# X gantry with dual-drive extruder for a CoreXY desktop printer

**Who and why**
- Owners of enclosed printers with a 220 mm bed, who want soft, rigid and fibre-filled 1.75 mm filament to feed without slipping. They fit it themselves.

**Must fit** (heights from the toolhead's lowest plane)
- Two 8 mm Y rods, 322.7 mm apart, 54.9 mm up, with LM8LUU bearings (15 x 45 mm)
- Two 6 mm belts of 2 mm pitch, 26.8 and 37.4 mm up, turned at each side on 13 mm idlers; idler centres 321.6 mm apart (outer pair) and 301.4 mm (inner pair)
- Hotend screws: two M2 14 mm apart, two M3 20 mm apart. Toolhead board: two M3 24 mm apart. Together with cover and fans 150 g
- 4 mm filament tube
- The board's 24 V stepper driver, 0.6 A a phase and 1.0 A at the peak, four-pole XH socket; firmware expects 4.0 mm of filament per motor turn

**Targets**
- Covers the full bed at 600 mm/s
- Sag over the travel: 0.1 mm at most
- Filament push: 40 N steady at 30 mm/s; structure good for 70 N
- Belt pull: 60 N for the two belts together
- Grip on the filament set by hand, 30 N at most, with a free position for unloading; survives a 50 N thumb
- Kit mass: 700 g at most
- Depth along Y 80 mm, height 105 mm, leads excepted
- Chamber at 50 °C
- Idler bearings and feed wheels changed with hand tools; bearings in catalogue sizes

**Business**
- 500 a year
- Cost made and packed: 110 euros, with tooling written off in the first year
- We have machining, printing, sheet-metal and assembly cells, and regular suppliers for moulding, casting, gears, heat treatment, springs, electronics and motion parts

# The design

Axes: y runs along the beam, x along the printer's Y rods, z up from the toolhead's lowest plane. The filament runs down x = 0.

## What bed, belts and filament ask

1. **Loads.** The head should weigh about 0.28 kg (estimate), plus 0.15 kg of payload, so the beam carries 4.2 N. Each belt pulls 30 N and turns through a right angle, so each idler sees 30 x 1.41 = 42 N. The 70 N push is a force inside the head: it drives the hotend down and the extruder up.

## A beam that is stiff but light

2. **Two 8 mm steel rods.** A profile rail needs a beam beneath it, and steel on aluminium bows as the chamber warms. Over a 285 mm span, one rod carrying the whole 4.2 N sags 4.2 x 285³ / (48 x 205,000 x 201) = 0.05 mm, plus 0.01 mm from its own weight. A 6 mm rod so loaded would sag about 0.17 mm, over the limit. Two 10 mm rods would add 134 g and take the 632 g kit past 700 g.

3. **Rods staggered, 25.2 mm in x and 30.8 mm in z.** With both rods in front of the extruder, the motor would hang far out on one side. Instead the lower rod passes under the extruder and the upper one in front of it, with the filament between them.

4. **End blocks.** The Y bearing lies at the upper rod's height, with the idlers below it. The rods enter 8.75 mm, which leaves about 2.5 mm of wall between the upper socket and the Y bearing's bore. Belt pull draws the blocks together and keeps the rods home. The carriage is 48.4 mm wide between the stops, so travel is 285 - 48.4 = 236.6 mm.

5. **Long ball bushings in a nylon carriage.** Two LM8LUU take the rods. Nylon grows away from steel by 15 x 30 K x 88e-6 = 0.04 mm at 50 °C, so the seats are reamed to 14.92 mm and half of the 0.08 mm press remains. Screw heads back up each end.

6. **Belt ends.** A toothed retainer pinches each 1.38 mm belt in a 1.25 mm channel. The tail folds round the plate onto four more ribs. One screw and a tongue hold each retainer.

## Getting 40 N from a short motor

7. **Two gear stages.** At a groove radius of 8.4 mm, 40 N needs 0.34 N m. A round stepper 36 mm across and 22 mm long gives an estimated 0.04 N m while running. Stages of 10:44 and 12:36 make 13.2 to 1. At 80% efficiency that is 0.42 N m, or about 50 N. One stage would need a 132-tooth wheel, 66 mm across at module 0.5, which is wider than the carriage. A motor 34 mm long would bring the depth to 80.3 mm, over the limit.

8. **Groove diameter 16.8 mm.** It gives π x 16.8 / 13.2 = 3.998 mm a motor turn, as the firmware expects.

9. **Wheels.** Each has a 36-tooth gear and a pressed-on feed ring, both case-hardened against fibre-filled filament. They run on 3 x 5 x 7 needle cages. Peak tooth force is 0.58 N m / 9 mm = 64 N.

## Gripping soft and rigid filament by hand

10. **A cam lever with five fixed gaps.** A sprung arm follows the filament's diameter, but a spring for the estimated 140 N squeeze needs room beside the wheels. Here two steel plates hold both wheel pins, so the squeeze stays in steel and out of the nylon. One slot is round about the pivot; the other is stepped and shifts its pin 0.76 mm. Loaded gaps between the groove bottoms are 2.1, 1.55, 1.48, 1.41 and 1.34 mm. The first frees the filament. The gears stay in mesh when open: their 19.1 mm tips overlap at 18.8 mm centres.

11. **Hand force.** The steepest ramp rises 0.55 mm in 6 degrees, or 5.25 mm per radian. If all 140 N acted there, with friction of 0.1, the torque would be about 1.0 N m, or 23 N at the grip's tip, 43.3 mm out. Two ball plungers mark the positions and add about 4 N (estimate).

12. **Plates of 301 spring strip, 1.5 and 1 mm thick.** A 50 N thumb bends the 4.4 mm arm beside the post to 50 x 28.5 / 4.84 = 294 MPa, well within hard strip.

## Nylon without tooling

13. **Sintered PA12 for the eight shaped plastic pieces.** Moulding needs eight tools. Even at 4,000 euros each, they would cost 64 euros a kit in the first year, over half the cost aim. Sintering allows the undercuts and needs no draft, but it doesn't hold bearing fits. Those faces are reamed or milled; loose fits get 0.3 mm.

14. **Extruder in a fork.** Milled sides leave 0.1 mm of play between the carriage's cheeks. Three M3x8 screws take the 70 N, half of it on the single left one. The push acts 13 mm in front of them, and the right pair, 19 mm apart, takes that moment as 70 x 13 / 19 = 48 N each. With 17.5 N upward that makes 51 N, or 9 MPa on 1.95 mm of cheek. The PTFE liner that carries filament to the hotend also locates the extruder.

## Making

- Blocks, carriage, retainers, housings, grip: sintered; bores, seats and fork machined where they fit.
- Rods: sawn from ground, plated shafting; ends faced and chamfered.
- Gears and feed rings: turned and hobbed. Sleeve, wheel gears and feed rings are also case-hardened and ground.
- Lever and cam plates: laser-cut; slots milled, since the cam steps are only 0.07 mm.
- Post and studs: turned. Liner: cut from tube.
- Bought: motor with pinion, F624 and LM8LUU bearings, needle cages, pins, washers, plungers, inserts, screws, collet, plug.

## Wiring

- Four motor leads run to an XH plug for the toolhead board, which holds the driver. Two bridges on the carriage take cable ties.

## Assembly and service

1. Slide the idler stacks into the blocks and press in their pins from below.
2. Press the bushings into the carriage, then set the inserts, whose walls they back. Add the liner, bushing screws and retainers.
3. Fill the rear housing: plungers, compound gear, lever, pins, greased wheels, cam plate. Close the lid, then fit motor, two long screws, collet and grip.
4. Lower the extruder into the fork and screw it down.
5. Press the rods into one block, slide on the head, and press on the other block.
6. On the printer, press in the Y bearings and fit their screws.

For new wheels, lift out the extruder and open its lid; the cam plate slips off its post. For new idlers, take the block off its rods and its Y bearing out, then drive the pins down through the 2.4 mm holes in the top.

## Check against the brief

- Interfaces: met; Y bores 322.7 mm apart and 54.9 mm up, idlers 321.6 and 301.4 mm apart, centred 26.8 and 37.4 mm up. Hotend screws are 14 and 20 mm apart, the board's 24 mm; the collet takes 4 mm tube and the plug is a four-pole XH. The retainers hold the lower belt at least 0.3 mm above its nominal height, which the idlers' flanges allow.
- 220 mm bed: met, 236.6 mm of travel. 600 mm/s: to be tested.
- Sag: met by working, 0.06 mm with one rod carrying everything.
- Push: about 50 N steady and 35 mm/s, from an estimated motor torque; to be tested. 70 N: 9 MPa at the cheeks; these and the hotend inserts to be tested. The driven wheel's pin bears on only 1.55 mm of nylon in the lid and 0.85 mm in the rear housing; the pressure there must be worked out, and the sockets deepened for a longer pin if it is too high.
- Soft, rigid and fibre-filled filament without slipping: not shown. Each must be pushed at 40 N, and the cam's gaps recut if one slips.
- Feed: met, 3.998 mm a turn.
- Belt pull of 60 N: to be tested.
- Free position: met, 1.9 mm between the grooves with all play closed. Hand force: about 27 N with the plungers at the grip's very tip, but 31 N with the thumb 5.5 mm further in, over the 30 N limit. This stays open: the squeeze on the first ramp must be measured, and the grip lengthened if it nears 140 N.
- 50 N thumb: 294 MPa in the plate. At the stop, 144 N on one pocket end is 22 MPa in nylon; to be tested.
- Mass: met, 632 g of 700 g.
- Depth: met, 68.3 mm of 80 mm. Height: met, 93.3 mm of 105 mm with the lever upright.
- 50 °C: the bushings keep 0.04 mm of press. The Y bearings keep only 0.01 mm, so an end wall and a screw also hold them; to be tested, with the nylon's creep. How hot the motor makes its housing at 0.6 A is still to be measured.
- Catalogue bearings: met. Feed wheels changed with hand tools: met. Idlers: to be tested, since the rods and the Y bearing must first come out of press fits.
- Cost: not costed; prices for 500 kits, packed and with tooling, must be added up against the 110 euros before release. Sintering and catalogue bearings serve it.

Trade-offs I accept: fixed gaps don't follow changes in filament diameter; the feed is open loop, so a slip goes unseen; the gears and cam need fresh grease twice a year.

design.py (build123d, millimetres) builds the pieces and their assembly, and ends with product, the parts list, where each made piece names the folder of its shop programs. Its other words: bodies: what moves as one, the first standing still; joins: how the copies of a body hold; joints: a tree, each at 0 in the pose drawn; holds_by: the pair that keeps a setting, or hand, or load; flexible: thin and springy; stops: copies that meet at the end of a range; loops: pins that close a linkage; couples: gears, screws, belts and cables; followers: pushed along until they touch; cables: drawn only; order: each copy with the way it comes from, and how far; show: about six seconds of the product at work; stands: false if it is held, hung or bolted down; mounted: what a wall, door or bench holds; set: formed after fitting; pushed: stays until it is moved on; part_of: the larger machine; yearly: how many are made in a year; spec: the ratings, loads, sizes and flows of such a product; turn: leaves its place by turning; drives: what moves each axis; tools: tool points with their payload. Part 1 of 2:

FILE: design.py
"""X gantry with a dual-drive extruder for a CoreXY desktop printer.

y runs along the rods (the printer's X), x along the motor shaft (the printer's Y), z up.
The extruder's pieces are drawn as seen from its cover, about the lever's pivot, with their z along the motor shaft.
"""
import math

from build123d import *


# ---- Rods and bushings
SPAN = 285
ROD_D, ROD_L, ROD_CHAMFER = 8, 302.5, 0.6
ROD_STEP = (25.2, 30.8)  # from the lower rod to the upper, in x and z
LOWER_ROD = (-9.7, 24.1)
UPPER_ROD = (LOWER_ROD[0] + ROD_STEP[0], LOWER_ROD[1] + ROD_STEP[1])
BUSH_D, BUSH_L = 15, 45  # LM8LUU
BUSH_SEAT_D, BUSH_LEAD_IN = 14.92, 0.3  # a press fit that is still tight at 50 C
KEEPER_R = 9.8  # from a bushing's axis to the screw whose head backs up the press fit
KEEPER_HOLE_L, KEEPER_THREAD_L, KEEPER_WALL_D = 9, 8, 5.6  # tapped, since a forming screw would split the wall to the bore
HEAD_Y = -6.5  # the carriage's place on the rods

# ---- Fasteners and fits
LOW_HEAD_D, LOW_HEAD_H = 5.5, 1.5  # extra-low socket head for a 2 mm key
M3, M3_PITCH, M3_PILOT, M3_CLEAR, M3_SINK = 3, 0.5, 2.5, 3.3, 5.8
SINTER_PLAY = 0.3  # across a fit that stays as sintered
INSERT_D, INSERT_L, SMALL_INSERT_D, SMALL_INSERT_L = 4, 4, 3, 3  # heat-set inserts M3 and M2
INSERT_HOLE_L, SMALL_INSERT_HOLE_L, M2_TIP_ROOM = 4.5, 3.3, (2.1, 3.9)
PLASTIC_PRESS = 0.05
STEEL_PRESS, TURNED_PRESS = 0.02, 0.03  # on ground and on turned seats
LEAD_IN = 0.4
EDGE_R = 0.6
DRILL_POINT = 0.3  # of the diameter, at 118 degrees

# ---- End blocks; y counts outward from the face that the rods enter
BLOCK_W, BLOCK_H, BLOCK_TOP = 28.5, 47.5, 64.9
BLOCK_BOTTOM = BLOCK_TOP - BLOCK_H
BEAM_X, BEAM_BOTTOM = (-24.2, 22.5), 43.6
OUTER_BEVEL, INNER_BEVEL, SWELL_BEVEL = 4, 6.6, 4.2
SWELL_X = (9, 11.2, 20)  # the bevel stands out round the upper socket
CAGE_X, CAGE_W, CAGE_CORNERS, CAGE_EDGE_R = (-16.3, 21), 23.1, (4.5, 2), 1
SOCKET_L, SOCKET_RELIEF_L = (ROD_L - SPAN) / 2, 0.8  # the machined floors set the span; the reamer runs out in the relief
SOCKET_VENT_D, SOCKET_VENT_Y = 4.2, 5.3
Y_BORE_Y, Y_BORE_D, Y_ROD_HOLE_D = 18.85, BUSH_D - PLASTIC_PRESS, 9.3  # for the printer's LM8LUU and 8 mm rod
Y_BORE_L, Y_RELIEF_L = BUSH_L + SINTER_PLAY, 2.5  # the bearing is pushed in flush; the reamer runs out in the relief
Y_WAIST = (11, 33)  # the bore is wider between these depths, so that two lands grip the bearing
Y_KEEPER_X, Y_KEEPER_Y, Y_KEEPER_BOSS_D = BEAM_X[0], Y_BORE_Y - KEEPER_R, 6.2  # its head seats on the beam's end
BEAM_WALL, BEAM_POCKET_END = 1.5, 8.4
BEAM_POCKETS = (((1.5, 45.1), (14.5, 45.1), (10.4, 51.4), (1.5, 56.3)), ((2.8, 59), (10, 57.5), (13, 63.4), (7.2, 63.4)))
BEAM_WINDOW = ((2.4, 8.2), (46.3, 54.3))
CAGE_POCKET = ((-14.5, -8), (31, 42.3))
CAGE_POCKET_DEPTH = 8
ROD_BOSS, ROD_BOSS_R = (-7, 20.9), 10.6  # the quarter round beside the lower socket
OUTER_IDLER, INNER_IDLER = (-1, 18.3), (14.5, 8.2)
IDLER_D, IDLER_W, FLANGE_D, FLANGE_W = 13, 5, 15, 1  # F624
SHIM_D, SHIM_BORE, SHIM_T = 9, 4.2, 0.9
IDLER_PIN_D, IDLER_PIN_L, DRIFT_HOLE_D = 4, 25, 2.4  # with the block off its rods, a drift from above drives each pin out
IDLER_PAD_D, IDLER_PAD_H = (12, 10), 0.5  # the stack slides up its flank
IDLER_POCKET_H = 2 * (IDLER_W + SHIM_T) + SINTER_PLAY
LOW_IDLER_Z, HIGH_IDLER_Z = 20.9, BEAM_BOTTOM - IDLER_POCKET_H  # tops of the pads
PIN_Z = {LOW_IDLER_Z: BLOCK_BOTTOM, HIGH_IDLER_Z: BLOCK_BOTTOM + 4}  # lower end of each pin
IDLER_WINDOW_X, IDLER_ROOM_R, WINDOW_R = (-13.7, 8), 8.3, 1.2
INNER_POCKET_W = 17.2

# ---- Carriage; the filament runs down x = y = 0
CARRIAGE_W = 48.4
SIDE = CARRIAGE_W / 2
BODY_X, FLOOR_Z, BODY_BOTTOM, BODY_CORNER_R = (-19.7, 6.2), 33.2, 16.3, 3.3
BACK_X = BODY_X[1]  # the face that the belts lie on
LEG_X, LEG_T, FOOT_R = -15.7, 3.2, 3
HOTEND_Z, HOTEND_X, HOTEND_HALF_W = 19, 4, 14.2
BELLY = ((-13.5, 14.1), (-6.5, 14.1), (-2.6, HOTEND_Z))  # under the lower bushing
WALL_X, WALL_Z, WALL_HALF_W = 8, 29.5, (14.5, 16.1)
JAW_X, JAW_Z, JAW_R, PAD_Z = (-1.7, 5.2), 4.5, 2, 7
GUIDE_D, GUIDE_L = 6, 3
LINER_D, LINER_L, LINER_Z = 3, 25, HOTEND_Z - GUIDE_L  # PTFE tube from the extruder to the hotend; it is also the extruder's pilot
HOTEND_M2_Y, HOTEND_M3 = 7, (10, 25.3)
BOARD_BOSS, BOARD_BOSS_D, BOARD_BOSS_X = (12, 31.3), 7.2, 11
SIDE_HOLE, SIDE_INSERT, SIDE_RECESS_DEPTH = (2, 15.8), (2, 8.4), 1.8
SIDE_RECESS = ((-1.6, -1), (-1.6, 11.6, 0.8), (4, 11.6), (7.2, 14.8), (7.2, -1))
FAN_MOUNT, FAN_HOLE_STEP, FAN_HOLE_D = (-9.1, 7.7), 7.5, 2.8
FAN_PEG_STEP, FAN_PEG_D, FAN_PEG_H = 8.6, 2, 1.1
TUBE_R, TUBE_Z, TUBE_SHOULDER, TUBE_BEVEL = 9.6, (45.9, 64.9), (22.4, 62.4), 5.8
TUBE_END_X, TUBE_END_Y = 28.3, 14.4
UPPER_KEEPER_ANGLE, LOWER_KEEPER_ANGLE = 133, -11
CHAIN_BOSS = ((21.4, TUBE_END_X), (7.1, TUBE_END_Y), (58, 69.8))
PEG, PEG_D, PEG_H = (21.7, 18.4), 3.2, 2.3
COVER_HOLES, COVER_HOLE_D, COVER_HOLE_L = ((-18.4, 61.1), (18.4, 48.6)), 2.6, 6
CHEEK_X, CHEEK_T, LEFT_CHEEK_TOP, LEFT_PAD_TOP = -17.7, 3, 59.9, 48
MOUNT_X, MOUNT_Z, MOUNT_STEP = -13, 42.5, 19
POST_HALF_W, POST_CROWN_Z = MOUNT_X - CHEEK_X, MOUNT_Z + MOUNT_STEP + 0.5
MOUNT_PLAY, MOUNT_LEAD_IN = 0.1, (1, 2)  # between the milled faces of fork and extruder
MOUNT_SINK, GUSSET_L = 3.1, 2.5  # 6 mm of each M3x8 is in the housing
TIE_Y, TIE_Z, TIE_H, TIE_SLOT = (16.7, 20.8), (21.6, 30.6), 3, (1.6, 5.2)  # bridges for cable ties

# ---- Belt retainers, for 6 mm GT2 belt
RETAINER_Y, RETAINER_W, RETAINER_Z = 19.7, 6.6, (18.3, 45.6)
RETAINER_SCREW_Z, RETAINER_BOSS_D, RETAINER_SEAT_X = 21.3, 5.6, 7  # foot and bridge close on a boss and a bar of the carriage
BELT_WAYS = ((24.1, 30.5), (34.3, 40.7))
BELT_T, BELT_PINCH, TAIL_SLOT_W, RETAINER_T = 1.38, 0.13, 1.4, 2.15
RETAINER_BACK_X = (BACK_X + BELT_T - BELT_PINCH, BACK_X + BELT_T - BELT_PINCH + RETAINER_T)
RETAINER_FRONT_X = (RETAINER_BACK_X[1] + TAIL_SLOT_W, 13.1)
RETAINER_FRONT_Y, RETAINER_FRONT_Z, RETAINER_NOTCH_R = 15.2, (23.2, 40.8), 3.3
TONGUE_Y, TONGUE_TOP, TONGUE_PLAY, TONGUE_TAPER = (17, 20.6), 48.5, SINTER_PLAY / 2, 0.4  # its front has no play
RETAINER_SWING = 8  # degrees by which it closes on the belts about its tongue
BELT_PITCH, BELT_TOOTH_H, BELT_TOOTH_W, GRIP_TEETH, TAIL_TEETH = 2, 0.65, 0.9, 3, 4
LUG_Z, GUIDE_LUG_Z, LUG_PLAY = (18.5, 23.4), (41, 45), 0.2

# ---- Extruder housings
PIVOT_Z = 50  # the wheels' and the lever's height
BODY_HALF_W, BODY_H = 19.1, 37.35
BODY_FLOOR = FLOOR_Z - PIVOT_Z
BODY_TOP = BODY_FLOOR + BODY_H
MOTOR_AT = (0, BODY_FLOOR + BODY_HALF_W)
EAR_STEP, EAR_BOSS_R, HEEL_R = 31, 3.6, 8  # NEMA 14 round motor: two ears on the diagonal of a square
MOUNT_HALF_W = BODY_HALF_W + MOUNT_PLAY / 2
EARS = [(s * EAR_STEP / 2, MOTOR_AT[1] + s * EAR_STEP / 2) for s in (1, -1)]
MOTOR_FACE, SPLIT, LID, LID_FACE, COVER_FACE = -18, -7.9, 1.7, 5.3, 6
GEAR_POCKET, LEVER_FLOOR, CAM_FLOOR, SLEEVE_FLOOR = (-15.7, -11.8), -9.7, 3.1, -2.7
RUN_PAD_W, RUN_PAD_H = 6, 0.2  # the floors are milled pads round the pins, which set the lever's end float; the rest lies deeper
ROOM = 0.3  # round what turns in a housing
FORK_ROOTS = ((1, HEEL_R - ROOM), (-1, EAR_BOSS_R - ROOM))  # side and radius of the carriage's blends under the housing's corners
PIN_SOCKET_D, REAR_SOCKET_L, REAR_SLOT_L, FRONT_SOCKET_L = 3.1, 1.3, 5.3, 2
GEAR_SEAT_D, GEAR_SEAT_L, GEAR_BOSS_D = 3.03, 5.5, 7  # the gear pin is pressed into the front housing and slides into the rear one
WINDOW_HALF_H, SLEEVE_WINDOW_W = 6.8, 9
GUIDE_HALF_W, GUIDE_GAP, GUIDE_FLOOR, FILAMENT_BORE = 3, 6, -2, 2  # for 1.75 mm filament
LINER_SEAT_D, LINER_TOP, LINER_BOSS = 3.1, LINER_Z + LINER_L - PIVOT_Z, (-8.3, -2.6)
SPIGOT_D, SPIGOT_H = 5.2, 1
MOUNT_HOLE_L, SPARE_HOLE_L, FOOT_HOLE_Z = 7, 5.5, (-12.4, -2.4)
INLET = ((6.6, 18.5), (4.6, 21.4), (4, 23.4))  # radius and height of the inlet's boss
TUBE_D, TUBE_SEAT = 4, 19.8  # PTFE guide tube
COLLET_NECK_D, COLLET_BARB_D, COLLET_FLANGE_D, COLLET_Y = 5.3, 6.3, 7.2, (20.6, 22, 24.1, 25.1)
COLLET_SLIT_W = 1.2  # room for its four fingers to close as the barbs pass the throat
PANEL = ((-18.2, -11.6), (-7.3, 6.9), (12.4, 19.6), (18.3, 16), (16.7, -1.8), (13.8, -10.4), (12.3, -12.7), (9.9, -13.7), (-13.5, -15.8))
PANEL_TAPER, LID_CHAMFER, LID_SLOPE_W = 0.96, 0.7, 8

# ---- Gears: 10 to 44 and 12 to 36 teeth, 13.2 to 1; a 16.8 groove feeds 4.0 mm a motor turn
MODULE, PRESSURE_ANGLE, BACKLASH = 0.5, 20, 0.04
PINION_TEETH, RING_TEETH, RING_TIP_D = 10, 44, 22.6  # the ring's tips are cut back to clear the pinion's roots
SLEEVE_TEETH, SLEEVE_SHIFT = 12, 0.4
WHEEL_TEETH, WHEEL_SHIFT = 36, 0.1  # the shift keeps the wheels in mesh with the lever open
RING_Z, RING_W, RING_HOLES, RING_HOLE_D, RING_HOLE_R = -15.3, 3.2, 8, 3.5, 7.4
SLEEVE_Z, SLEEVE_L, SPIGOT_L, SLEEVE_SEAT_D, SLEEVE_BORE = -15.5, 12.6, 3.4, 5, 3.05
GREASE_ROOM_D, GREASE_ROOM_Z = 3.4, (4.5, 6.5)  # packed with PTFE grease, like the cages, teeth and cam slots; renewed twice a year
PIN_D, GEAR_PIN_L = 3, 20
WHEEL_PIN_L, SHIFTING_PIN_L, WHEEL_PIN_END = 15.8, 19.8, 4.95  # DIN 5402-3 rollers, h13 long, so that they float between the sockets' floors
WHEEL_Z, WHEEL_W, WHEEL_TEETH_W = -7.55, 9.1, 5.1
RACE_D, NEEDLE_D = 5.03, 1  # 0.02 to 0.03 of play on the pin, after the feed ring has closed the raceway by 0.01
RACE_L, RACE_RELIEF, WHEEL_BORE = 7.1, (5.3, 0.5), 3.4  # a shoulder keeps the needles under the filament groove
WHEEL_BOSS_D, WHEEL_BOSS_L, WHEEL_HUB_D, HUB_FILLET = 12, 0.3, 8, 0.5
FEED_Z = WHEEL_Z + WHEEL_TEETH_W + WHEEL_BOSS_L
FEED_W = WHEEL_Z + WHEEL_W - FEED_Z
FEED_MODULE, FEED_TEETH, FEED_THINNING = 0.3, 55, 0.2  # thinned to crests of 0.16 in the groove; they are hobbed straight across it
FEED_D = FEED_MODULE * (FEED_TEETH + 2)
GROOVE_D, GROOVE_R, FEED_HOLE_D, FEED_HOLE_R = 16.8, 1, 2, 6.1
CAGE_L, WASHER_D, WASHER_BORE, WASHER_T = 7, 7, 3.2, 0.5
TURNED_CHAMFER = 0.2

# ---- Tension lever, drawn at position 0, open
GAPS = (2.1, 1.55, 1.48, 1.41, 1.34)  # between the grooves at the five positions, with the wheels pressed apart
PIN_PLAY = 0.1  # what the filament takes up in the slots and needle cages
FIXED_X = (GROOVE_D + GAPS[0] - PIN_PLAY) / 2  # the driven wheel stands clear of the filament's bore, and stays in mesh with the sleeve
SHIFTED_X = [GROOVE_D + gap - PIN_PLAY - FIXED_X for gap in GAPS]  # the lever moves the other
WHEELS = [(-FIXED_X, 0), (SHIFTED_X[0], 0)]
LEVER_ANGLE, DETENT_ANGLE = 110, 10
SWING = DETENT_ANGLE * (len(GAPS) - 1)
PLATE_T, LEVER_Z, CAM_T = 1.5, -9.6, 1
CAM_Z = CAM_FLOOR - CAM_T  # the plungers press both plates toward the lid
SLOT_W, CAM_LOBE_R, CAM_LOBE_W, WAIST_W = 3.06, FIXED_X, 6, 5.2
CAM_DWELL, SLOT_RUNOUT = 1.5, 2  # degrees to each side of a position, and past the two last
CLOSING_RAMP = (0.5, 6.5)  # degrees; the steep first ramp ends early, so that the pin stands on a flat at position 1 with all its play
PLUNGER_R, PLUNGER_ANGLES, DETENT_D = 15, (20, 190), 2.2
OVERRUN = round(math.degrees(ROOM / PLUNGER_R), 2)  # from the last detents to the stops
LEVER_STOPS = (-OVERRUN, SWING + OVERRUN)
PLUNGER_D, PLUNGER_L, PLUNGER_COLLAR, BALL_D, PLUNGER_SEAT_L = 4, 5, (4.6, 1), 3, 5.8  # GN 614 size 4
POST_R, POST_ANGLE, POST_D, POST_EYE_D, ARM_W = 17.9, 76, 4, 5.6, 4.4
RIVET_D, RIVET_SINK, TENON_D, SLIP = PIN_D, 0.4, 2, 0.03  # the post is riveted into the lever; the cam plate slips on its tenon, and lifts off for service
KNEE_R, TANG_R, PLATE_FILLET = 21.5, 39, 0.8
BARB_R, BARB_L, BARB_H = (29, 34), 2, 0.2  # they bite into the grip
PIVOT_STUD_L, CAM_STUD_L, LEVER_SLIDE = 3.3, 2.9, 4.2
GRIP_R, GRIP_L, GRIP_BASE_W, GRIP_TIP_D, GRIP_T, GRIP_BEVEL = 25.6, 17.7, 12.2, 11, 4.8, 0.9
GRIP_RIBS, GRIP_RIB_STEP, GRIP_RIB_D = 10, 1.1, 0.7

# ---- Motor and leads
MOTOR_D, MOTOR_L, MOTOR_CAPS, STACK_D = 36, 22, (4.6, 5.2), 35.6
LAMINATIONS, SEAM_W, WELD_GROOVE_D = 12, 0.16, 1.2  # every second lamination is drawn
PILOT_D, PILOT_SEAT_D, PILOT_L, EAR_T, EAR_R = 16, 16.03, 1.5, 2.5, 3.3
PINION_Z, ROTOR_D = (1.8, 6), 20
OUTLET_ANGLE, OUTLET_SIZE = -45, (2.4, 7, 4)
LEAD_D, PLUG_SIZE, PLUG_PITCH = 1, (7.5, 12.3, 4.1), 2.5  # JST XHP-4, the plug
PLUG_AT, PLUG_ANGLE = (-180, 37, 0), -28


def polar(r, angle):
    return (r * math.cos(math.radians(angle)), r * math.sin(math.radians(angle)))


def beside(centre, r, angle):
    return tuple(a + b for a, b in zip(centre, polar(r, angle)))


def bearing_of(a, b):
    """The angle of the line from a to b."""
    return math.degrees(math.atan2(b[1] - a[1], b[0] - a[0]))


def meeting(a, ra, b, rb):
    """The point at ra from a and rb from b, left of the line from a to b."""
    d = math.dist(a, b)
    return beside(a, ra, bearing_of(a, b) + math.degrees(math.acos((ra**2 + d**2 - rb**2) / (2 * ra * d))))


def tip_d(teeth, shift=0):
    return MODULE * (teeth + 2 + 2 * shift)


UPPER_KEEPER = beside(UPPER_ROD, KEEPER_R, UPPER_KEEPER_ANGLE)
LOWER_KEEPER = beside(LOWER_ROD, KEEPER_R, LOWER_KEEPER_ANGLE)
MOUNT_SCREWS = [(-1, MOUNT_Z), (1, MOUNT_Z), (1, MOUNT_Z + MOUNT_STEP)]  # side and height
CHAIN_INSERT = (sum(CHAIN_BOSS[0]) / 2, sum(CHAIN_BOSS[1]) / 2, CHAIN_BOSS[2][1])
GEAR_AT = meeting(WHEELS[0], MODULE * ((SLEEVE_TEETH + WHEEL_TEETH) / 2 + SLEEVE_SHIFT + WHEEL_SHIFT),
                  MOTOR_AT, MODULE * (PINION_TEETH + RING_TEETH) / 2)
GEAR_ANGLE = bearing_of((0, 0), GEAR_AT)
WHEEL_ROOM_R = tip_d(WHEEL_TEETH, WHEEL_SHIFT) / 2 + ROOM
WASHER_Z = ((LEVER_Z + PLATE_T + WHEEL_Z - WASHER_T) / 2, (WHEEL_Z + WHEEL_W + CAM_Z - WASHER_T) / 2)
POST_AT = polar(POST_R, POST_ANGLE)
POST_L = CAM_FLOOR - LEVER_Z
PLUNGERS = [polar(PLUNGER_R, angle) for angle in PLUNGER_ANGLES]
DETENTS = [polar(PLUNGER_R, angle + k * DETENT_ANGLE) for angle in PLUNGER_ANGLES for k in range(len(GAPS))]
BALL_Z = LEVER_Z - math.sqrt(BALL_D**2 - DETENT_D**2) / 2
UPRIGHT = (Align.CENTER, Align.CENTER, Align.MIN)
CUT = Mode.SUBTRACT


# ---- Features that the pieces share
def side_plane(y):
    """Sketches in x and z; they are extruded toward -y."""
    return Plane.XZ.offset(-y)


def polygon(*corners):
    """A sketch through the corners; a third number rounds its corner."""
    with BuildSketch(mode=Mode.PRIVATE) as shape:
        Polygon(*[corner[:2] for corner in corners])
        for x, y, *radius in corners:
            if radius:
                fillet(shape.vertices().sort_by_distance((x, y, 0))[0], radius[0])
    return shape.sketch


def window(across, up, radius):
    return polygon(*[(a, b, radius) for a, b in zip((*across, *across[::-1]), (up[0], up[0], up[1], up[1]))])


def link(a, b, width):
    """A bar with round ends about a and b."""
    with BuildSketch(mode=Mode.PRIVATE) as shape:
        SlotCenterPoint(((a[0] + b[0]) / 2, (a[1] + b[1]) / 2), b, width)
    return shape.sketch


def bow(r, start, angle, width):
    """A bar with round ends, bent about the origin."""
    with BuildSketch(mode=Mode.PRIVATE) as shape:
        SlotArc(Edge.make_three_point_arc(*[polar(r, start + angle * k / 2) for k in range(3)]), width)
    return shape.sketch


def fan(r, start, angle):
    """A sector about the origin."""
    with BuildSketch(mode=Mode.PRIVATE) as shape:
        with BuildLine():
            Polyline(polar(r, start), (0, 0), polar(r, start + angle))
            CenterArc((0, 0), r, start, angle)
        make_face()
    return shape.sketch


def slab(x, y, z, mode=Mode.ADD):
    """A box between these limits."""
    with Locations((min(x), min(y), min(z))):
        Box(*[abs(b - a) for a, b in (x, y, z)], align=Align.MIN, mode=mode)


def boss(at, way, d, length, mode=Mode.ADD):
    with Locations(Plane(at, z_dir=way)):
        Cylinder(d / 2, length, align=UPRIGHT, mode=mode)


def bore(at, way, d, depth, lead_in=0):
    """A flat-bottomed hole, with a chamfer at its mouth."""
    boss(at, way, d, depth, CUT)
    if lead_in:
        with Locations(Plane(at, z_dir=way)):
            Cone(d / 2 + lead_in, d / 2, lead_in, align=UPRIGHT, mode=CUT)


def drilled(at, way, d, depth, lead_in=0):
    """A hole that ends in the drill's point."""
    bore(at, way, d, depth, lead_in)
    with Locations(Plane(Vector(at) + Vector(way) * depth, z_dir=way)):
        Cone(d / 2, 0, DRILL_POINT * d, align=UPRIGHT, mode=CUT)


def keeper_hole(at, way):
    """Sintered and drilled at the core size, then tapped M3."""
    drilled(at, way, M3_PILOT, KEEPER_HOLE_L)


def edges_at(part, axis, position):
    return part.edges().filter_by(lambda edge: all(abs((edge @ t).dot(axis.direction) - position) < 1e-4 for t in (0, 0.5, 1)))


def gear_outline(teeth, shift=0, module=MODULE, backlash=BACKLASH, blank_d=None):
    """Involute teeth, the first one on +x; a smaller blank cuts their tips back."""
    pitch_r, alpha = module * teeth / 2, math.radians(PRESSURE_ANGLE)
    base_r, root_r = pitch_r * math.cos(alpha), pitch_r + (shift - 1.25) * module
    tip_r = blank_d / 2 if blank_d else root_r + 2.25 * module
    thickness = module * (math.pi / 2 + 2 * shift * math.tan(alpha)) - backlash

    def flank(r, tooth, side):
        roll = math.acos(min(base_r / r, 1))
        half = thickness / (2 * pitch_r) + math.tan(alpha) - alpha - math.tan(roll) + roll
        return polar(r, 360 * tooth / teeth + side * math.degrees(half))

    foot_r, edges = max(base_r, root_r), []
    for k in range(teeth):
        for side in (-1, 1):
            edges.append(Edge.make_three_point_arc(*[flank(r, k, side) for r in (foot_r, (foot_r + tip_r) / 2, tip_r)]))
            if foot_r > root_r:
                edges.append(Edge.make_line(flank(root_r, k, side), flank(foot_r, k, side)))
        edges.append(Edge.make_three_point_arc(flank(tip_r, k, -1), polar(tip_r, 360 * k / teeth), flank(tip_r, k, 1)))
        edges.append(Edge.make_line(flank(root_r, k, 1), flank(root_r, k + 1, -1)))
    return Face(Wire(edges))


# ---- Gantry
def make_rod():
    with BuildPart() as rod:
        Cylinder(ROD_D / 2, ROD_L)
        chamfer(rod.edges().filter_by(GeomType.CIRCLE), ROD_CHAMFER)
    return rod.part


def y_beam():
    """The bar that takes the Y bearing; its inner bevel stands out round the upper socket."""
    deep, shallow = INNER_BEVEL / math.sqrt(2), SWELL_BEVEL / math.sqrt(2)
    with BuildPart(mode=Mode.PRIVATE) as beam:
        with BuildSketch(Plane.YZ.offset(BEAM_X[0])):
            Polygon((0, BEAM_BOTTOM), (CAGE_W, BEAM_BOTTOM), (BLOCK_W, BEAM_BOTTOM + BLOCK_W - CAGE_W), (BLOCK_W, BLOCK_TOP - OUTER_BEVEL),
                    (BLOCK_W - OUTER_BEVEL, BLOCK_TOP), (0, BLOCK_TOP))
        extrude(amount=BEAM_X[1] - BEAM_X[0])
        with BuildSketch(Plane((0, 0, BLOCK_TOP), x_dir=(1, 0, 0), z_dir=(0, 1, 1))):
            Polygon((BEAM_X[0], 0), (BEAM_X[1], 0), *zip((BEAM_X[1], *SWELL_X[::-1], BEAM_X[0]), (deep, shallow, shallow, deep, deep)))
        extrude(amount=BLOCK_W, both=True, mode=CUT)
        fillet([e for e in beam.edges() if e.center().Z > BEAM_BOTTOM + 1], EDGE_R)
    return beam.part


def idler_cage(outer_z, inner_z):
    """The frame under the beam, rounded about the inner idler, with the idlers' pads at these heights."""
    step_x, step_y = ROD_BOSS[0] + ROD_BOSS_R, INNER_IDLER[1] - IDLER_D / 2
    outer_depth, way_floor = CAGE_W - OUTER_IDLER[1] + IDLER_ROOM_R, LOW_IDLER_Z - IDLER_PAD_H
    with BuildPart(mode=Mode.PRIVATE) as cage:
        with BuildSketch(side_plane(CAGE_W)):
            add(polygon((CAGE_X[0], BLOCK_BOTTOM, CAGE_CORNERS[0]), (CAGE_X[1], BLOCK_BOTTOM, CAGE_CORNERS[1]),
                        (CAGE_X[1], BEAM_BOTTOM), (CAGE_X[0], BEAM_BOTTOM)))
        extrude(amount=CAGE_W)
        fillet([e for y in (0, CAGE_W) for e in edges_at(cage, Axis.Y, y) if e.center().Z < BEAM_BOTTOM - 1], CAGE_EDGE_R)
        with BuildSketch(Plane.XY.offset(BLOCK_BOTTOM)):
            Polygon((step_x, 0), (CAGE_X[1], 0), (CAGE_X[1], INNER_IDLER[1]), INNER_IDLER, (INNER_IDLER[0], step_y), (step_x, step_y))
            with Locations(INNER_IDLER):
                Circle(IDLER_D / 2, mode=CUT)
        extrude(amount=BEAM_BOTTOM - BLOCK_BOTTOM, mode=CUT)

        # Idler pockets, and the belts' way between them
        with BuildSketch(side_plane(CAGE_W)):
            add(window(IDLER_WINDOW_X, (outer_z - IDLER_PAD_H, outer_z + IDLER_POCKET_H), WINDOW_R))
        extrude(amount=outer_depth, mode=CUT)
        fillet([e for e in edges_at(cage, Axis.Y, CAGE_W) if IDLER_WINDOW_X[0] - 0.1 < e.center().X < IDLER_WINDOW_X[1] + 0.1
                and way_floor - 0.1 < e.center().Z < BEAM_BOTTOM - 0.1], EDGE_R)
        slab((INNER_IDLER[0] - IDLER_ROOM_R, CAGE_X[1]), (0, INNER_POCKET_W), (inner_z - IDLER_PAD_H, inner_z + IDLER_POCKET_H), CUT)
        with BuildSketch(side_plane(CAGE_W - outer_depth)):
            Polygon((ROD_BOSS[0] + EDGE_R, way_floor), (IDLER_WINDOW_X[1], way_floor), (IDLER_WINDOW_X[1], BEAM_BOTTOM), (ROD_BOSS[0] + EDGE_R, BEAM_BOTTOM))
            with Locations(ROD_BOSS):
                Circle(ROD_BOSS_R, mode=CUT)
        extrude(amount=CAGE_W - outer_depth, mode=CUT)
        with BuildSketch(Plane.XY.offset(way_floor)):
            Polygon((IDLER_WINDOW_X[1], 0), (INNER_IDLER[0], 0), INNER_IDLER, (IDLER_WINDOW_X[1], INNER_IDLER[1]))
            with Locations(INNER_IDLER):
                Circle(IDLER_D / 2, mode=CUT)
        extrude(amount=BEAM_BOTTOM - way_floor, mode=CUT)
        for at, top in ((OUTER_IDLER, outer_z), (INNER_IDLER, inner_z)):
            with BuildPart():
                with Locations((*at, top - IDLER_PAD_H)):
                    Cone(IDLER_PAD_D[0] / 2, IDLER_PAD_D[1] / 2, IDLER_PAD_H, align=UPRIGHT)
                split(bisect_by=side_plane(CAGE_W - EDGE_R))

        # Pockets that keep the walls round the lower socket even
        with BuildSketch(side_plane(CAGE_POCKET_DEPTH)) as pockets:
            with Locations(ROD_BOSS):
                Circle(ROD_BOSS_R - BEAM_WALL)
            with Locations(LOWER_ROD):
                Circle(ROD_D / 2 + BEAM_WALL, mode=CUT)
            add(window((ROD_BOSS[0] + 2, step_x), (BLOCK_BOTTOM + BEAM_WALL, BEAM_BOTTOM), EDGE_R), mode=Mode.INTERSECT)
            fillet(sharp_corners(pockets.face()), EDGE_R)
            add(window(*CAGE_POCKET, WINDOW_R))
        extrude(amount=CAGE_POCKET_DEPTH, mode=CUT)
        fillet([e for face in cage.faces() if abs(face.center().Y) < 1e-4 for wire in face.inner_wires() for e in wire.edges()], LEAD_IN)
    return cage.part


def end_block(outer_z, inner_z):
    """A block that reaches out toward +y, with its two idlers at these heights."""
    y_mouth = (BEAM_X[0], Y_BORE_Y, UPPER_ROD[1])
    with BuildPart() as block:
        add(y_beam())
        add(idler_cage(outer_z, inner_z))

        # Y bearing, its keeper screw and the pockets beside it
        bore(y_mouth, (1, 0, 0), Y_BORE_D, Y_BORE_L, BUSH_LEAD_IN)
        with BuildSketch(Plane(y_mouth)):
            land_r, waist_r = Y_BORE_D / 2, (Y_BORE_D + SINTER_PLAY) / 2
            Polygon((Y_WAIST[0], 0), (Y_WAIST[1], 0), (Y_WAIST[1], land_r), (Y_WAIST[1] - 1, waist_r), (Y_WAIST[0] + 1, waist_r), (Y_WAIST[0], land_r))
        revolve(axis=Axis(y_mouth, (1, 0, 0)), mode=CUT)
        bore((BEAM_X[0] + Y_BORE_L, Y_BORE_Y, UPPER_ROD[1]), (-1, 0, 0), Y_BORE_D + SINTER_PLAY, Y_RELIEF_L)
        bore((BEAM_X[1], Y_BORE_Y, UPPER_ROD[1]), (-1, 0, 0), Y_ROD_HOLE_D, 2 * BEAM_WALL, LEAD_IN)
        keeper_hole((Y_KEEPER_X, Y_KEEPER_Y, UPPER_ROD[1]), (1, 0, 0))
        with BuildSketch(Plane.YZ.offset(BEAM_X[0])):
            for corners in BEAM_POCKETS:
                add(polygon(*[(y, z, EDGE_R) for y, z in corners]))
            with Locations((Y_KEEPER_Y, UPPER_ROD[1])):
                Circle(Y_KEEPER_BOSS_D / 2, mode=CUT)
        extrude(amount=BEAM_POCKET_END - BEAM_X[0], mode=CUT)
        with BuildSketch(side_plane(2 * BEAM_WALL)):
            add(window(*BEAM_WINDOW, BEAM_WALL))
        extrude(amount=2 * BEAM_WALL, mode=CUT)
        fillet([e for e in edges_at(block, Axis.Y, 0) if all(lo - 0.1 < v < hi + 0.1 for v, (lo, hi) in zip((e.center().X, e.center().Z), BEAM_WINDOW))], EDGE_R)

        # Rod sockets with their side holes; pin holes, which open in the top for the drift
        for (x, z), face_x in ((UPPER_ROD, BEAM_X[1]), (LOWER_ROD, CAGE_X[0])):
            bore((x, 0, z), (0, 1, 0), ROD_D - PLASTIC_PRESS, SOCKET_L, LEAD_IN)
            bore((x, SOCKET_L, z), (0, -1, 0), ROD_D - PLASTIC_PRESS + SINTER_PLAY, SOCKET_RELIEF_L)
            bore((x, SOCKET_VENT_Y, z), (face_x - x, 0, 0), SOCKET_VENT_D, abs(face_x - x) + 1)
        for (x, y), floor in ((OUTER_IDLER, outer_z), (INNER_IDLER, inner_z)):
            bore((x, y, BLOCK_BOTTOM), (0, 0, 1), IDLER_PIN_D - PLASTIC_PRESS, PIN_Z[floor] + IDLER_PIN_L - BLOCK_BOTTOM, LEAD_IN)
            bore((x, y, BLOCK_BOTTOM), (0, 0, 1), DRIFT_HOLE_D, BLOCK_H)
    return block.part


def make_right_block():
    return end_block(HIGH_IDLER_Z, LOW_IDLER_Z)


def make_left_block():
    with BuildPart() as block:
        add(end_block(LOW_IDLER_Z, HIGH_IDLER_Z))
        mirror(about=Plane.XZ, mode=Mode.REPLACE)
    return block.part


def make_carriage():
    leg_y, tube_y, cheek_y = SIDE - LEG_T, BUSH_L / 2, SIDE - CHEEK_T
    post_r, post_z = POST_HALF_W, POST_CROWN_Z
    bay_x, bay_y = COVER_FACE + SINTER_PLAY, BODY_HALF_W + SINTER_PLAY
    with BuildPart() as carriage:
        # Body round the lower bushing, with the hotend's seat and a leg at each side
        with BuildSketch(side_plane(SIDE)):
            add(polygon((BODY_X[0], FLOOR_Z), (BODY_X[0], BODY_BOTTOM, BODY_CORNER_R), (LEG_X, BODY_BOTTOM), (LEG_X, 0, FOOT_R),
                        (BACK_X, 0, FOOT_R), (BACK_X, FLOOR_Z)))
        extrude(amount=CARRIAGE_W)
        with BuildSketch(side_plane(leg_y)):
            Polygon((LEG_X, 0), (LEG_X, BODY_BOTTOM), *BELLY, (BACK_X, HOTEND_Z), (BACK_X, 0))
        extrude(amount=2 * leg_y, mode=CUT)
        slab((HOTEND_X, BACK_X), (-HOTEND_HALF_W, HOTEND_HALF_W), (HOTEND_Z, WALL_Z), CUT)
        boss((0, 0, HOTEND_Z - GUIDE_L), (0, 0, 1), GUIDE_D, 2 * GUIDE_L)

        # Back wall, and the tube for the upper bushing with a block at each end
        with BuildSketch(Plane.YZ.offset(BACK_X)):
            half = [(WALL_HALF_W[0], WALL_Z), (WALL_HALF_W[0], FLOOR_Z), (WALL_HALF_W[1], TUBE_Z[0])]
            Polygon(*half, *[(-y, z) for y, z in half[::-1]])
        extrude(amount=WALL_X - BACK_X)
        with BuildPart() as tube:
            with BuildSketch(side_plane(tube_y)):
                with Locations(UPPER_ROD):
                    Circle(TUBE_R)
                Polygon((BACK_X, TUBE_Z[0]), (UPPER_ROD[0], TUBE_Z[0]), beside(UPPER_ROD, TUBE_R, 25), TUBE_SHOULDER,
                        (TUBE_SHOULDER[0], TUBE_Z[1]), (BACK_X, TUBE_Z[1]))
                Polygon((BACK_X, TUBE_Z[0]), (TUBE_END_X, TUBE_Z[0]), (TUBE_END_X, TUBE_Z[1]), (BACK_X, TUBE_Z[1]), mode=Mode.INTERSECT)
            extrude(amount=BUSH_L)
            with BuildSketch(Plane.XY.offset(TUBE_Z[0])):
                for s in (1, -1):
                    add(polygon((UPPER_ROD[0], s * TUBE_END_Y), (TUBE_END_X, s * TUBE_END_Y, EDGE_R), (TUBE_END_X, s * tube_y, EDGE_R), (UPPER_ROD[0], s * tube_y)))
            extrude(amount=TUBE_Z[1] - TUBE_Z[0])
            fillet([e for e in edges_at(tube, Axis.Z, TUBE_Z[1]) if e.center().X > BACK_X + 1], LEAD_IN)
        with BuildSketch(side_plane(WALL_HALF_W[1])):
            Polygon((BACK_X, TUBE_Z[1]), (BACK_X, TUBE_Z[1] - TUBE_BEVEL), (BACK_X + TUBE_BEVEL, TUBE_Z[1]))
        extrude(amount=2 * WALL_HALF_W[1], mode=CUT)

        # Boss for the drag chain; pegs and holes for the fan cover
        (x0, x1), (y0, y1), (z0, z1) = CHAIN_BOSS
        with BuildSketch(Plane.XY.offset(z0)):
            add(window((x0, x1), (y0, y1), EDGE_R))
        extrude(amount=z1 - z0)
        fillet(edges_at(carriage, Axis.Z, z1), LEAD_IN)
        slab((x0, x1), (CHAIN_INSERT[1], TUBE_END_Y + 1), (z0, TUBE_Z[1]))
        bore(CHAIN_INSERT, (0, 0, -1), INSERT_D, INSERT_HOLE_L + 2)
        for y, z in COVER_HOLES:
            bore((TUBE_END_X, y, z), (-1, 0, 0), COVER_HOLE_D, COVER_HOLE_L)
            boss((PEG[0], math.copysign(PEG[1], y), TUBE_Z[1]), (0, 0, 1), PEG_D, PEG_H)
        fillet(carriage.edges().filter_by_position(Axis.Z, TUBE_Z[1] + PEG_H, TUBE_Z[1] + PEG_H).filter_by(GeomType.CIRCLE), 1)

        # Cheeks that hold the extruder: a low one on the left, a post with a web on the right
        slab((CHEEK_X, BACK_X), (-SIDE, -cheek_y), (FLOOR_Z, LEFT_CHEEK_TOP))
        with BuildSketch(side_plane(SIDE)):
            with BuildLine():
                web_top = beside((MOUNT_X, post_z), post_r, 50)
                Polyline((MOUNT_X + 10.5, TUBE_Z[1]), (BACK_X, TUBE_Z[1]), (BACK_X, FLOOR_Z), (MOUNT_X, FLOOR_Z), (MOUNT_X, post_z), web_top)
                TangentArc((MOUNT_X + 10.5, TUBE_Z[1]), web_top, tangent=(-1, 0))
            make_face()
        extrude(amount=CHEEK_T)
        with BuildSketch(side_plane(SIDE)):
            Polygon((CHEEK_X, FLOOR_Z), (MOUNT_X + post_r, FLOOR_Z), (MOUNT_X + post_r, post_z), (CHEEK_X, post_z))
            with Locations((MOUNT_X, post_z)):
                Circle(post_r)
        extrude(amount=SIDE - MOUNT_HALF_W)
        slab((CHEEK_X, MOUNT_X + post_r), (-cheek_y, -MOUNT_HALF_W), (FLOOR_Z, LEFT_PAD_TOP))
        with BuildSketch(Plane.YZ.offset(CHEEK_X)):
            for s, r in FORK_ROOTS:
                Polygon((s * MOUNT_HALF_W, FLOOR_Z), (s * MOUNT_HALF_W, FLOOR_Z + r), (s * (MOUNT_HALF_W - r), FLOOR_Z))
                with Locations((s * (MOUNT_HALF_W - r), FLOOR_Z + r)):
                    Circle(r, mode=CUT)
        extrude(amount=2 * post_r)
        with BuildSketch(Plane.YZ.offset(CHEEK_X)):  # lead-ins for the extruder
            for s, top in ((1, post_z + post_r), (-1, LEFT_PAD_TOP)):
                Polygon((s * MOUNT_HALF_W, top), (s * MOUNT_HALF_W, top - MOUNT_LEAD_IN[1]), (s * (MOUNT_HALF_W + MOUNT_LEAD_IN[0]), top))
        extrude(amount=2 * post_r, mode=CUT)
        for s, top in ((1, TUBE_Z[1]), (-1, LEFT_CHEEK_TOP)):
            with BuildSketch(Plane.XY.offset(FLOOR_Z)):
                Polygon((BACK_X, s * cheek_y), (BACK_X - GUSSET_L, s * cheek_y), (BACK_X, s * bay_y))
            extrude(amount=top - FLOOR_Z)
            slab((BACK_X - GUSSET_L, BACK_X), (s * bay_y, s * cheek_y), (FLOOR_Z, TUBE_Z[0]))  # backs the upper belt under all the retainer's ribs
        slab((BACK_X, bay_x), (-bay_y, bay_y), (FLOOR_Z, TUBE_Z[1]), CUT)
        for s, z in MOUNT_SCREWS:
            bore((MOUNT_X, s * SIDE, z), (0, -s, 0), M3_CLEAR, SIDE - MOUNT_HALF_W)
            bore((MOUNT_X, s * SIDE, z), (0, -s, 0), M3_SINK, MOUNT_SINK)

        for s in (1, -1):
            # Jaw beside the hotend, with its side screw; insert for the fan cover
            with BuildSketch(side_plane(s * leg_y)):
                add(polygon((JAW_X[0], JAW_Z, JAW_R), (JAW_X[1], JAW_Z, JAW_R), (JAW_X[1], HOTEND_Z), (JAW_X[0], HOTEND_Z)))
            extrude(amount=s * (leg_y - HOTEND_HALF_W))
            slab((JAW_X[1] - 1, BACK_X), (s * WALL_HALF_W[1], s * leg_y), (PAD_Z, HOTEND_Z))
            with BuildSketch(side_plane(s * SIDE)):
                add(polygon(*SIDE_RECESS))
            extrude(amount=s * SIDE_RECESS_DEPTH, mode=CUT)
            bore((SIDE_HOLE[0], s * SIDE, SIDE_HOLE[1]), (0, -s, 0), M3_CLEAR, SIDE - HOTEND_HALF_W)
            bore((SIDE_HOLE[0], s * SIDE, SIDE_HOLE[1]), (0, -s, 0), M3_SINK, 3)
            bore((SIDE_INSERT[0], s * (SIDE - SIDE_RECESS_DEPTH), SIDE_INSERT[1]), (0, -s, 0), INSERT_D, INSERT_HOLE_L + 1)
            for step in (-FAN_HOLE_STEP / 2, FAN_HOLE_STEP / 2):
                bore((FAN_MOUNT[0] + step, s * SIDE, FAN_MOUNT[1]), (0, -s, 0), FAN_HOLE_D, LEG_T)

            # Inserts for the hotend and the board
            boss((HOTEND_X, s * BOARD_BOSS[0], BOARD_BOSS[1]), (1, 0, 0), BOARD_BOSS_D, BOARD_BOSS_X - HOTEND_X)
            slab((HOTEND_X, bay_x), (0, s * WALL_HALF_W[1]), (FLOOR_Z, TUBE_Z[0]), CUT)
            bore((BOARD_BOSS_X, s * BOARD_BOSS[0], BOARD_BOSS[1]), (-1, 0, 0), INSERT_D, INSERT_HOLE_L)
            bore((HOTEND_X, s * HOTEND_M3[0], HOTEND_M3[1]), (-1, 0, 0), INSERT_D, INSERT_HOLE_L)
            bore((0, s * HOTEND_M2_Y, HOTEND_Z), (0, 0, 1), SMALL_INSERT_D, SMALL_INSERT_HOLE_L)
            bore((0, s * HOTEND_M2_Y, HOTEND_Z), (0, 0, 1), *M2_TIP_ROOM)

            # The retainer's seat: lugs and a boss at its foot, a bar between the belts, a pocket for its tongue
            lug_y = RETAINER_W / 2 + LUG_PLAY
            slab((BACK_X, WALL_X), (s * (RETAINER_Y + lug_y), s * SIDE), LUG_Z)
            slab((BACK_X, WALL_X), (s * (RETAINER_Y + lug_y), s * SIDE), GUIDE_LUG_Z)
            slab((JAW_X[1], WALL_X), (s * (RETAINER_Y - lug_y), s * HOTEND_HALF_W), LUG_Z)
            slab((BACK_X, RETAINER_SEAT_X), (s * (RETAINER_Y - RETAINER_W / 2), s * SIDE), (BELT_WAYS[0][1] + LUG_PLAY, FLOOR_Z))
            slab((RETAINER_BACK_X[0] - TONGUE_PLAY, RETAINER_BACK_X[1]), (s * (TONGUE_Y[0] - TONGUE_PLAY), s * (TONGUE_Y[1] + TONGUE_PLAY)),
                 (TUBE_Z[0], TONGUE_TOP + ROOM), CUT)
            boss((BACK_X, s * RETAINER_Y, RETAINER_SCREW_Z), (1, 0, 0), RETAINER_BOSS_D, RETAINER_SEAT_X - BACK_X)
            bore((RETAINER_SEAT_X, s * RETAINER_Y, RETAINER_SCREW_Z), (-1, 0, 0), INSERT_D, INSERT_L + 1)
            boss((LOWER_KEEPER[0], s * tube_y, LOWER_KEEPER[1]), (0, -s, 0), KEEPER_WALL_D, KEEPER_HOLE_L)  # the wall between insert and keeper

            # Bridge for a cable tie
            with BuildSketch(side_plane(s * TIE_Y[1])):
                add(polygon((BODY_X[0], TIE_Z[0]), (BODY_X[0], TIE_Z[1]), *[(BODY_X[0] - TIE_H, z, WINDOW_R) for z in TIE_Z[::-1]]))
            extrude(amount=s * (TIE_Y[1] - TIE_Y[0]))
            slab((BODY_X[0] - TIE_SLOT[0], BODY_X[0]), [s * y for y in TIE_Y], [(sum(TIE_Z) + k * TIE_SLOT[1]) / 2 for k in (-1, 1)], CUT)

            # Bushing bores, and the screws at their ends
            for (x, z), y in ((UPPER_ROD, tube_y), (LOWER_ROD, SIDE)):
                bore((x, s * y, z), (0, -s, 0), BUSH_SEAT_D, y, BUSH_LEAD_IN)
            for x, z in (UPPER_KEEPER, LOWER_KEEPER):
                bore((x, s * SIDE, z), (0, -s, 0), M3_SINK, SIDE - tube_y)  # room for the head; at the upper bushing it notches the right cheek
                keeper_hole((x, s * tube_y, z), (0, -s, 0))
        for step in (-FAN_PEG_STEP / 2, FAN_PEG_STEP / 2):
            boss((FAN_MOUNT[0], -SIDE, FAN_MOUNT[1] + step), (0, -1, 0), FAN_PEG_D, FAN_PEG_H)

        # The liner's way down to the hotend
        bore((0, 0, FLOOR_Z), (0, 0, -1), LINER_D - PLASTIC_PRESS, FLOOR_Z, LEAD_IN)
    return carriage.part


def make_liner():
    with BuildPart() as liner:
        Cylinder(LINER_D / 2, LINER_L, align=UPRIGHT)
        bore((0, 0, LINER_L), (0, 0, -1), FILAMENT_BORE, LINER_L, TURNED_CHAMFER)
    return liner.part


def make_right_retainer():
    """Three ribs pinch each belt on the carriage; its end folds round the plate and is slid edgeways onto four more, behind the front plate."""
    edges_y = (RETAINER_Y - RETAINER_W / 2, RETAINER_Y + RETAINER_W / 2)
    (back_x, face_x), (lower, upper) = RETAINER_BACK_X, BELT_WAYS
    last_rib_y = RETAINER_Y + (GRIP_TEETH - 1) * BELT_PITCH
    with BuildPart() as retainer:
        with BuildSketch(Plane.YZ.offset(RETAINER_FRONT_X[0])):
            add(window((RETAINER_FRONT_Y, SIDE), RETAINER_FRONT_Z, EDGE_R))
            with Locations((RETAINER_Y, RETAINER_SCREW_Z), (RETAINER_Y, RETAINER_FRONT_Z[1] + 2)):
                Circle(RETAINER_NOTCH_R, mode=CUT)
            with Locations(BOARD_BOSS):
                Circle(BOARD_BOSS_D / 2 + EDGE_R, mode=CUT)
        extrude(amount=RETAINER_FRONT_X[1] - RETAINER_FRONT_X[0])

        # The ribbed plate; its inner edge is set back and rounded for the belts' folds
        for bottom, top in (lower, (upper[0], RETAINER_Z[1])):
            with BuildSketch(Plane.XY.offset(bottom)):
                add(polygon((back_x, TONGUE_Y[0], EDGE_R), (face_x, TONGUE_Y[0], EDGE_R), (face_x, SIDE), (back_x, SIDE)))
                with Locations(*[(x, last_rib_y - k * BELT_PITCH) for x, ribs in ((back_x, GRIP_TEETH), (face_x, TAIL_TEETH)) for k in range(ribs)]):
                    SlotOverall(2 * BELT_TOOTH_H, BELT_TOOTH_W)
            extrude(amount=top - bottom)
        slab((BACK_X, RETAINER_FRONT_X[0]), (edges_y[1], SIDE), (upper[1], RETAINER_Z[1]), CUT)
        slab((face_x, RETAINER_FRONT_X[0]), edges_y, (upper[1], RETAINER_Z[1]), CUT)

        # Foot, bridge and tongue
        slab((RETAINER_SEAT_X, face_x), edges_y, (RETAINER_Z[0], lower[0]))
        slab((RETAINER_SEAT_X, RETAINER_FRONT_X[0]), (edges_y[0], SIDE), (lower[1], upper[0]))
        with BuildSketch(side_plane(TONGUE_Y[1])):
            Polygon((back_x, RETAINER_Z[1]), (face_x, RETAINER_Z[1]), (face_x, TONGUE_TOP - 2 * TONGUE_TAPER), (face_x - TONGUE_TAPER, TONGUE_TOP),
                    (back_x + TONGUE_TAPER, TONGUE_TOP))
        extrude(amount=TONGUE_Y[1] - TONGUE_Y[0])
        bore((RETAINER_SEAT_X, RETAINER_Y, RETAINER_SCREW_Z), (1, 0, 0), M3_CLEAR, face_x - RETAINER_SEAT_X)
        bore((face_x, RETAINER_Y, RETAINER_SCREW_Z), (1, 0, 0), M3_SINK + SINTER_PLAY, TAIL_SLOT_W)
    return retainer.part


def make_left_retainer():
    with BuildPart() as retainer:
        add(make_right_retainer())
        mirror(about=Plane.XZ, mode=Mode.REPLACE)
    return retainer.part

# ---- Extruder
def housing_outline():
    with BuildSketch(mode=Mode.PRIVATE) as shape:
        with BuildLine():
            shoulder = (0, BODY_TOP - BODY_HALF_W)
            CenterArc(shoulder, BODY_HALF_W, 90, 90)
            FilletPolyline((-BODY_HALF_W, shoulder[1]), (-BODY_HALF_W, BODY_FLOOR), (BODY_HALF_W, BODY_FLOOR), (BODY_HALF_W, EARS[0][1]),
                           radius=(EAR_BOSS_R, HEEL_R))
            CenterArc(EARS[0], EAR_BOSS_R, 0, 110)
            ramp = beside(EARS[0], EAR_BOSS_R, 110)
            Polyline(ramp, (ramp[0] - (ramp[1] - BODY_TOP) / math.tan(math.radians(20)), BODY_TOP), (0, BODY_TOP))
        make_face()
    return shape.sketch


def wheel_rooms(radius):
    """The driven wheel, and the other over all its shift."""
    with BuildSketch(mode=Mode.PRIVATE) as shape:
        with Locations(WHEELS[0]):
            Circle(radius)
        add(link((SHIFTED_X[-1], 0), WHEELS[1], 2 * radius))
    return shape.sketch


def lever_arm(turn=0, room=0):
    """The arm goes round the pinion sleeve by the post, and ends in the grip's tang."""
    bends = [polar(r, angle - turn) for r, angle in ((PLUNGER_R, PLUNGER_ANGLES[0] + SWING), (POST_R, POST_ANGLE), (KNEE_R, LEVER_ANGLE), (TANG_R, LEVER_ANGLE))]
    with BuildSketch(mode=Mode.PRIVATE) as shape:
        for a, b in zip(bends, bends[1:]):
            add(link(a, b, ARM_W + 2 * room))
    return shape.sketch


def detent_lobes(turn=0, room=0):
    """The arcs that take the detent holes, each webbed to its cam lobe."""
    with BuildSketch(mode=Mode.PRIVATE) as shape:
        for angle, lobe in zip(PLUNGER_ANGLES, (0, 180)):
            ends = [polar(r, a - turn) for r, a in ((CAM_LOBE_R, lobe), (PLUNGER_R, angle), (PLUNGER_R, angle + SWING), (CAM_LOBE_R, lobe + SWING))]
            add(bow(PLUNGER_R, angle - turn, SWING, ARM_W + 2 * room))
            add(link(*ends[:2], ARM_W + 2 * room))
            add(link(*ends[2:], ARM_W + 2 * room))
            Polygon(*ends)
    return shape.sketch


def cam_lobes(turns=(0, 0), room=0):
    """Two opposite lobes round the slots, and the waist between them, swept over these turns."""
    first, last = -turns[1], SWING - turns[0]
    with BuildSketch(mode=Mode.PRIVATE) as shape:
        for angle in (first, last):
            add(link(polar(CAM_LOBE_R, angle), polar(-CAM_LOBE_R, angle), WAIST_W + 2 * room))
        for angle in (first, first + 180):
            add(fan(CAM_LOBE_R, angle, last - first))
            add(bow(CAM_LOBE_R, angle - SLOT_RUNOUT, last - first + 2 * SLOT_RUNOUT, CAM_LOBE_W + 2 * room))
    return shape.sketch


def post_room(d):
    return bow(POST_R, POST_ANGLE - LEVER_STOPS[1], SWING + 2 * OVERRUN, d + 2 * ROOM)


def shift_slot():
    """The level slot in which the second wheel's pin shifts."""
    return link((SHIFTED_X[-1], 0), WHEELS[1], PIN_SOCKET_D)


def run_pad(z):
    with BuildSketch(Plane.XY.offset(z), mode=Mode.PRIVATE) as shape:
        add(link(*WHEELS, RUN_PAD_W))
    return shape.sketch


def make_rear_housing():
    with BuildPart() as housing:
        with BuildSketch(Plane.XY.offset(MOTOR_FACE)):
            add(housing_outline())
        extrude(amount=SPLIT - MOTOR_FACE)

        # Sill under the wheels, notched for the front housing's filament guide
        with BuildSketch(Plane.XY.offset(SPLIT)):
            add(housing_outline())
            with Locations((0, -WINDOW_HALF_H)):
                Rectangle(2 * BODY_H, BODY_H, align=(Align.CENTER, Align.MIN), mode=CUT)
            add(wheel_rooms(WHEEL_ROOM_R), mode=CUT)
        extrude(amount=LID - SPLIT)
        slab((-GUIDE_HALF_W - ROOM, GUIDE_HALF_W + ROOM), (BODY_FLOOR, 0), (LINER_BOSS[1] - ROOM, LID), CUT)
        with BuildSketch(Plane.XY.offset(SPLIT)):  # the lever is slid down under the sill before its stud drops in
            with Locations((0, 0), (0, LEVER_SLIDE / 2)):
                add(detent_lobes(0, ROOM))
        extrude(amount=PLATE_T + ROOM, mode=CUT)
        boss((*EARS[0], SPLIT), (0, 0, 1), SPIGOT_D, SPIGOT_H)

        # Room for the lever over all its swing; the ends of the detent lobes' pockets are its stops
        with BuildSketch(Plane.XY.offset(LEVER_FLOOR - RUN_PAD_H)):
            Circle(CAM_LOBE_R + CAM_LOBE_W / 2 + ROOM)
            for turn in (0, SWING):
                add(detent_lobes(turn, ROOM))
            add(fan(TANG_R, LEVER_ANGLE - SWING, GEAR_ANGLE - LEVER_ANGLE + SWING))
            add(fan(POST_R, POST_ANGLE - SWING, GEAR_ANGLE - POST_ANGLE + SWING))
            add(post_room(POST_EYE_D))
            add(lever_arm(LEVER_STOPS[1], ROOM))
            add(lever_arm(SWING / 2, ROOM))
        extrude(amount=SPLIT - LEVER_FLOOR + RUN_PAD_H, mode=CUT)
        extrude(run_pad(LEVER_FLOOR), -RUN_PAD_H)

        # A hole for the fixed pin, a level slot for the pin that shifts, and seats for the lever's stud and the plungers
        with BuildSketch(Plane.XY.offset(LEVER_FLOOR)):
            add(shift_slot())
        extrude(amount=-REAR_SLOT_L, mode=CUT)
        bore((*WHEELS[0], LEVER_FLOOR), (0, 0, -1), PIN_SOCKET_D, REAR_SOCKET_L)
        bore((0, 0, LEVER_FLOOR), (0, 0, -1), PIN_SOCKET_D, LEVER_FLOOR - GEAR_POCKET[1])
        for at in PLUNGERS:
            bore((*at, LEVER_FLOOR), (0, 0, -1), PLUNGER_D - PLASTIC_PRESS, PLUNGER_SEAT_L)
            bore((*at, LEVER_FLOOR), (0, 0, -1), PLUNGER_COLLAR[0] + SINTER_PLAY, PLUNGER_COLLAR[1])

        # The compound gear slides in from the shoulder; the motor's pinion comes through the pilot
        with BuildSketch(Plane.XY.offset(GEAR_POCKET[0])):
            add(link(GEAR_AT, beside(GEAR_AT, BODY_H, GEAR_ANGLE), tip_d(RING_TEETH) + 2 * ROOM))
            with Locations(MOTOR_AT):
                Circle(tip_d(PINION_TEETH) / 2 + 2 * ROOM)
        extrude(amount=GEAR_POCKET[1] - GEAR_POCKET[0], mode=CUT)
        with BuildSketch(Plane.XY.offset(GEAR_POCKET[1])):
            add(link(GEAR_AT, beside(GEAR_AT, BODY_H, GEAR_ANGLE), SLEEVE_WINDOW_W))
        extrude(amount=SPLIT - GEAR_POCKET[1], mode=CUT)
        bore((*MOTOR_AT, MOTOR_FACE), (0, 0, 1), PILOT_SEAT_D, GEAR_POCKET[0] - MOTOR_FACE, ROOM)
        bore((*GEAR_AT, GEAR_POCKET[0]), (0, 0, -1), GEAR_SEAT_D, GEAR_POCKET[0] - MOTOR_FACE, TURNED_CHAMFER)

        # Housing screws; mounting holes in the sides, the top and the foot
        for at in EARS:
            bore((*at, MOTOR_FACE), (0, 0, 1), M3_CLEAR, COVER_FACE - MOTOR_FACE)
        for s, z in MOUNT_SCREWS:
            bore((s * BODY_HALF_W, z - PIVOT_Z, MOUNT_X), (-s, 0, 0), M3_PILOT, MOUNT_HOLE_L, ROOM)
        bore((MOUNT_STEP / 2, BODY_TOP, MOUNT_X), (0, -1, 0), M3_PILOT, SPARE_HOLE_L)
        for s in (1, -1):
            for z in FOOT_HOLE_Z:
                bore((s * MOUNT_STEP / 2, BODY_FLOOR, z), (0, 1, 0), M3_PILOT, SPARE_HOLE_L)
    return housing.part
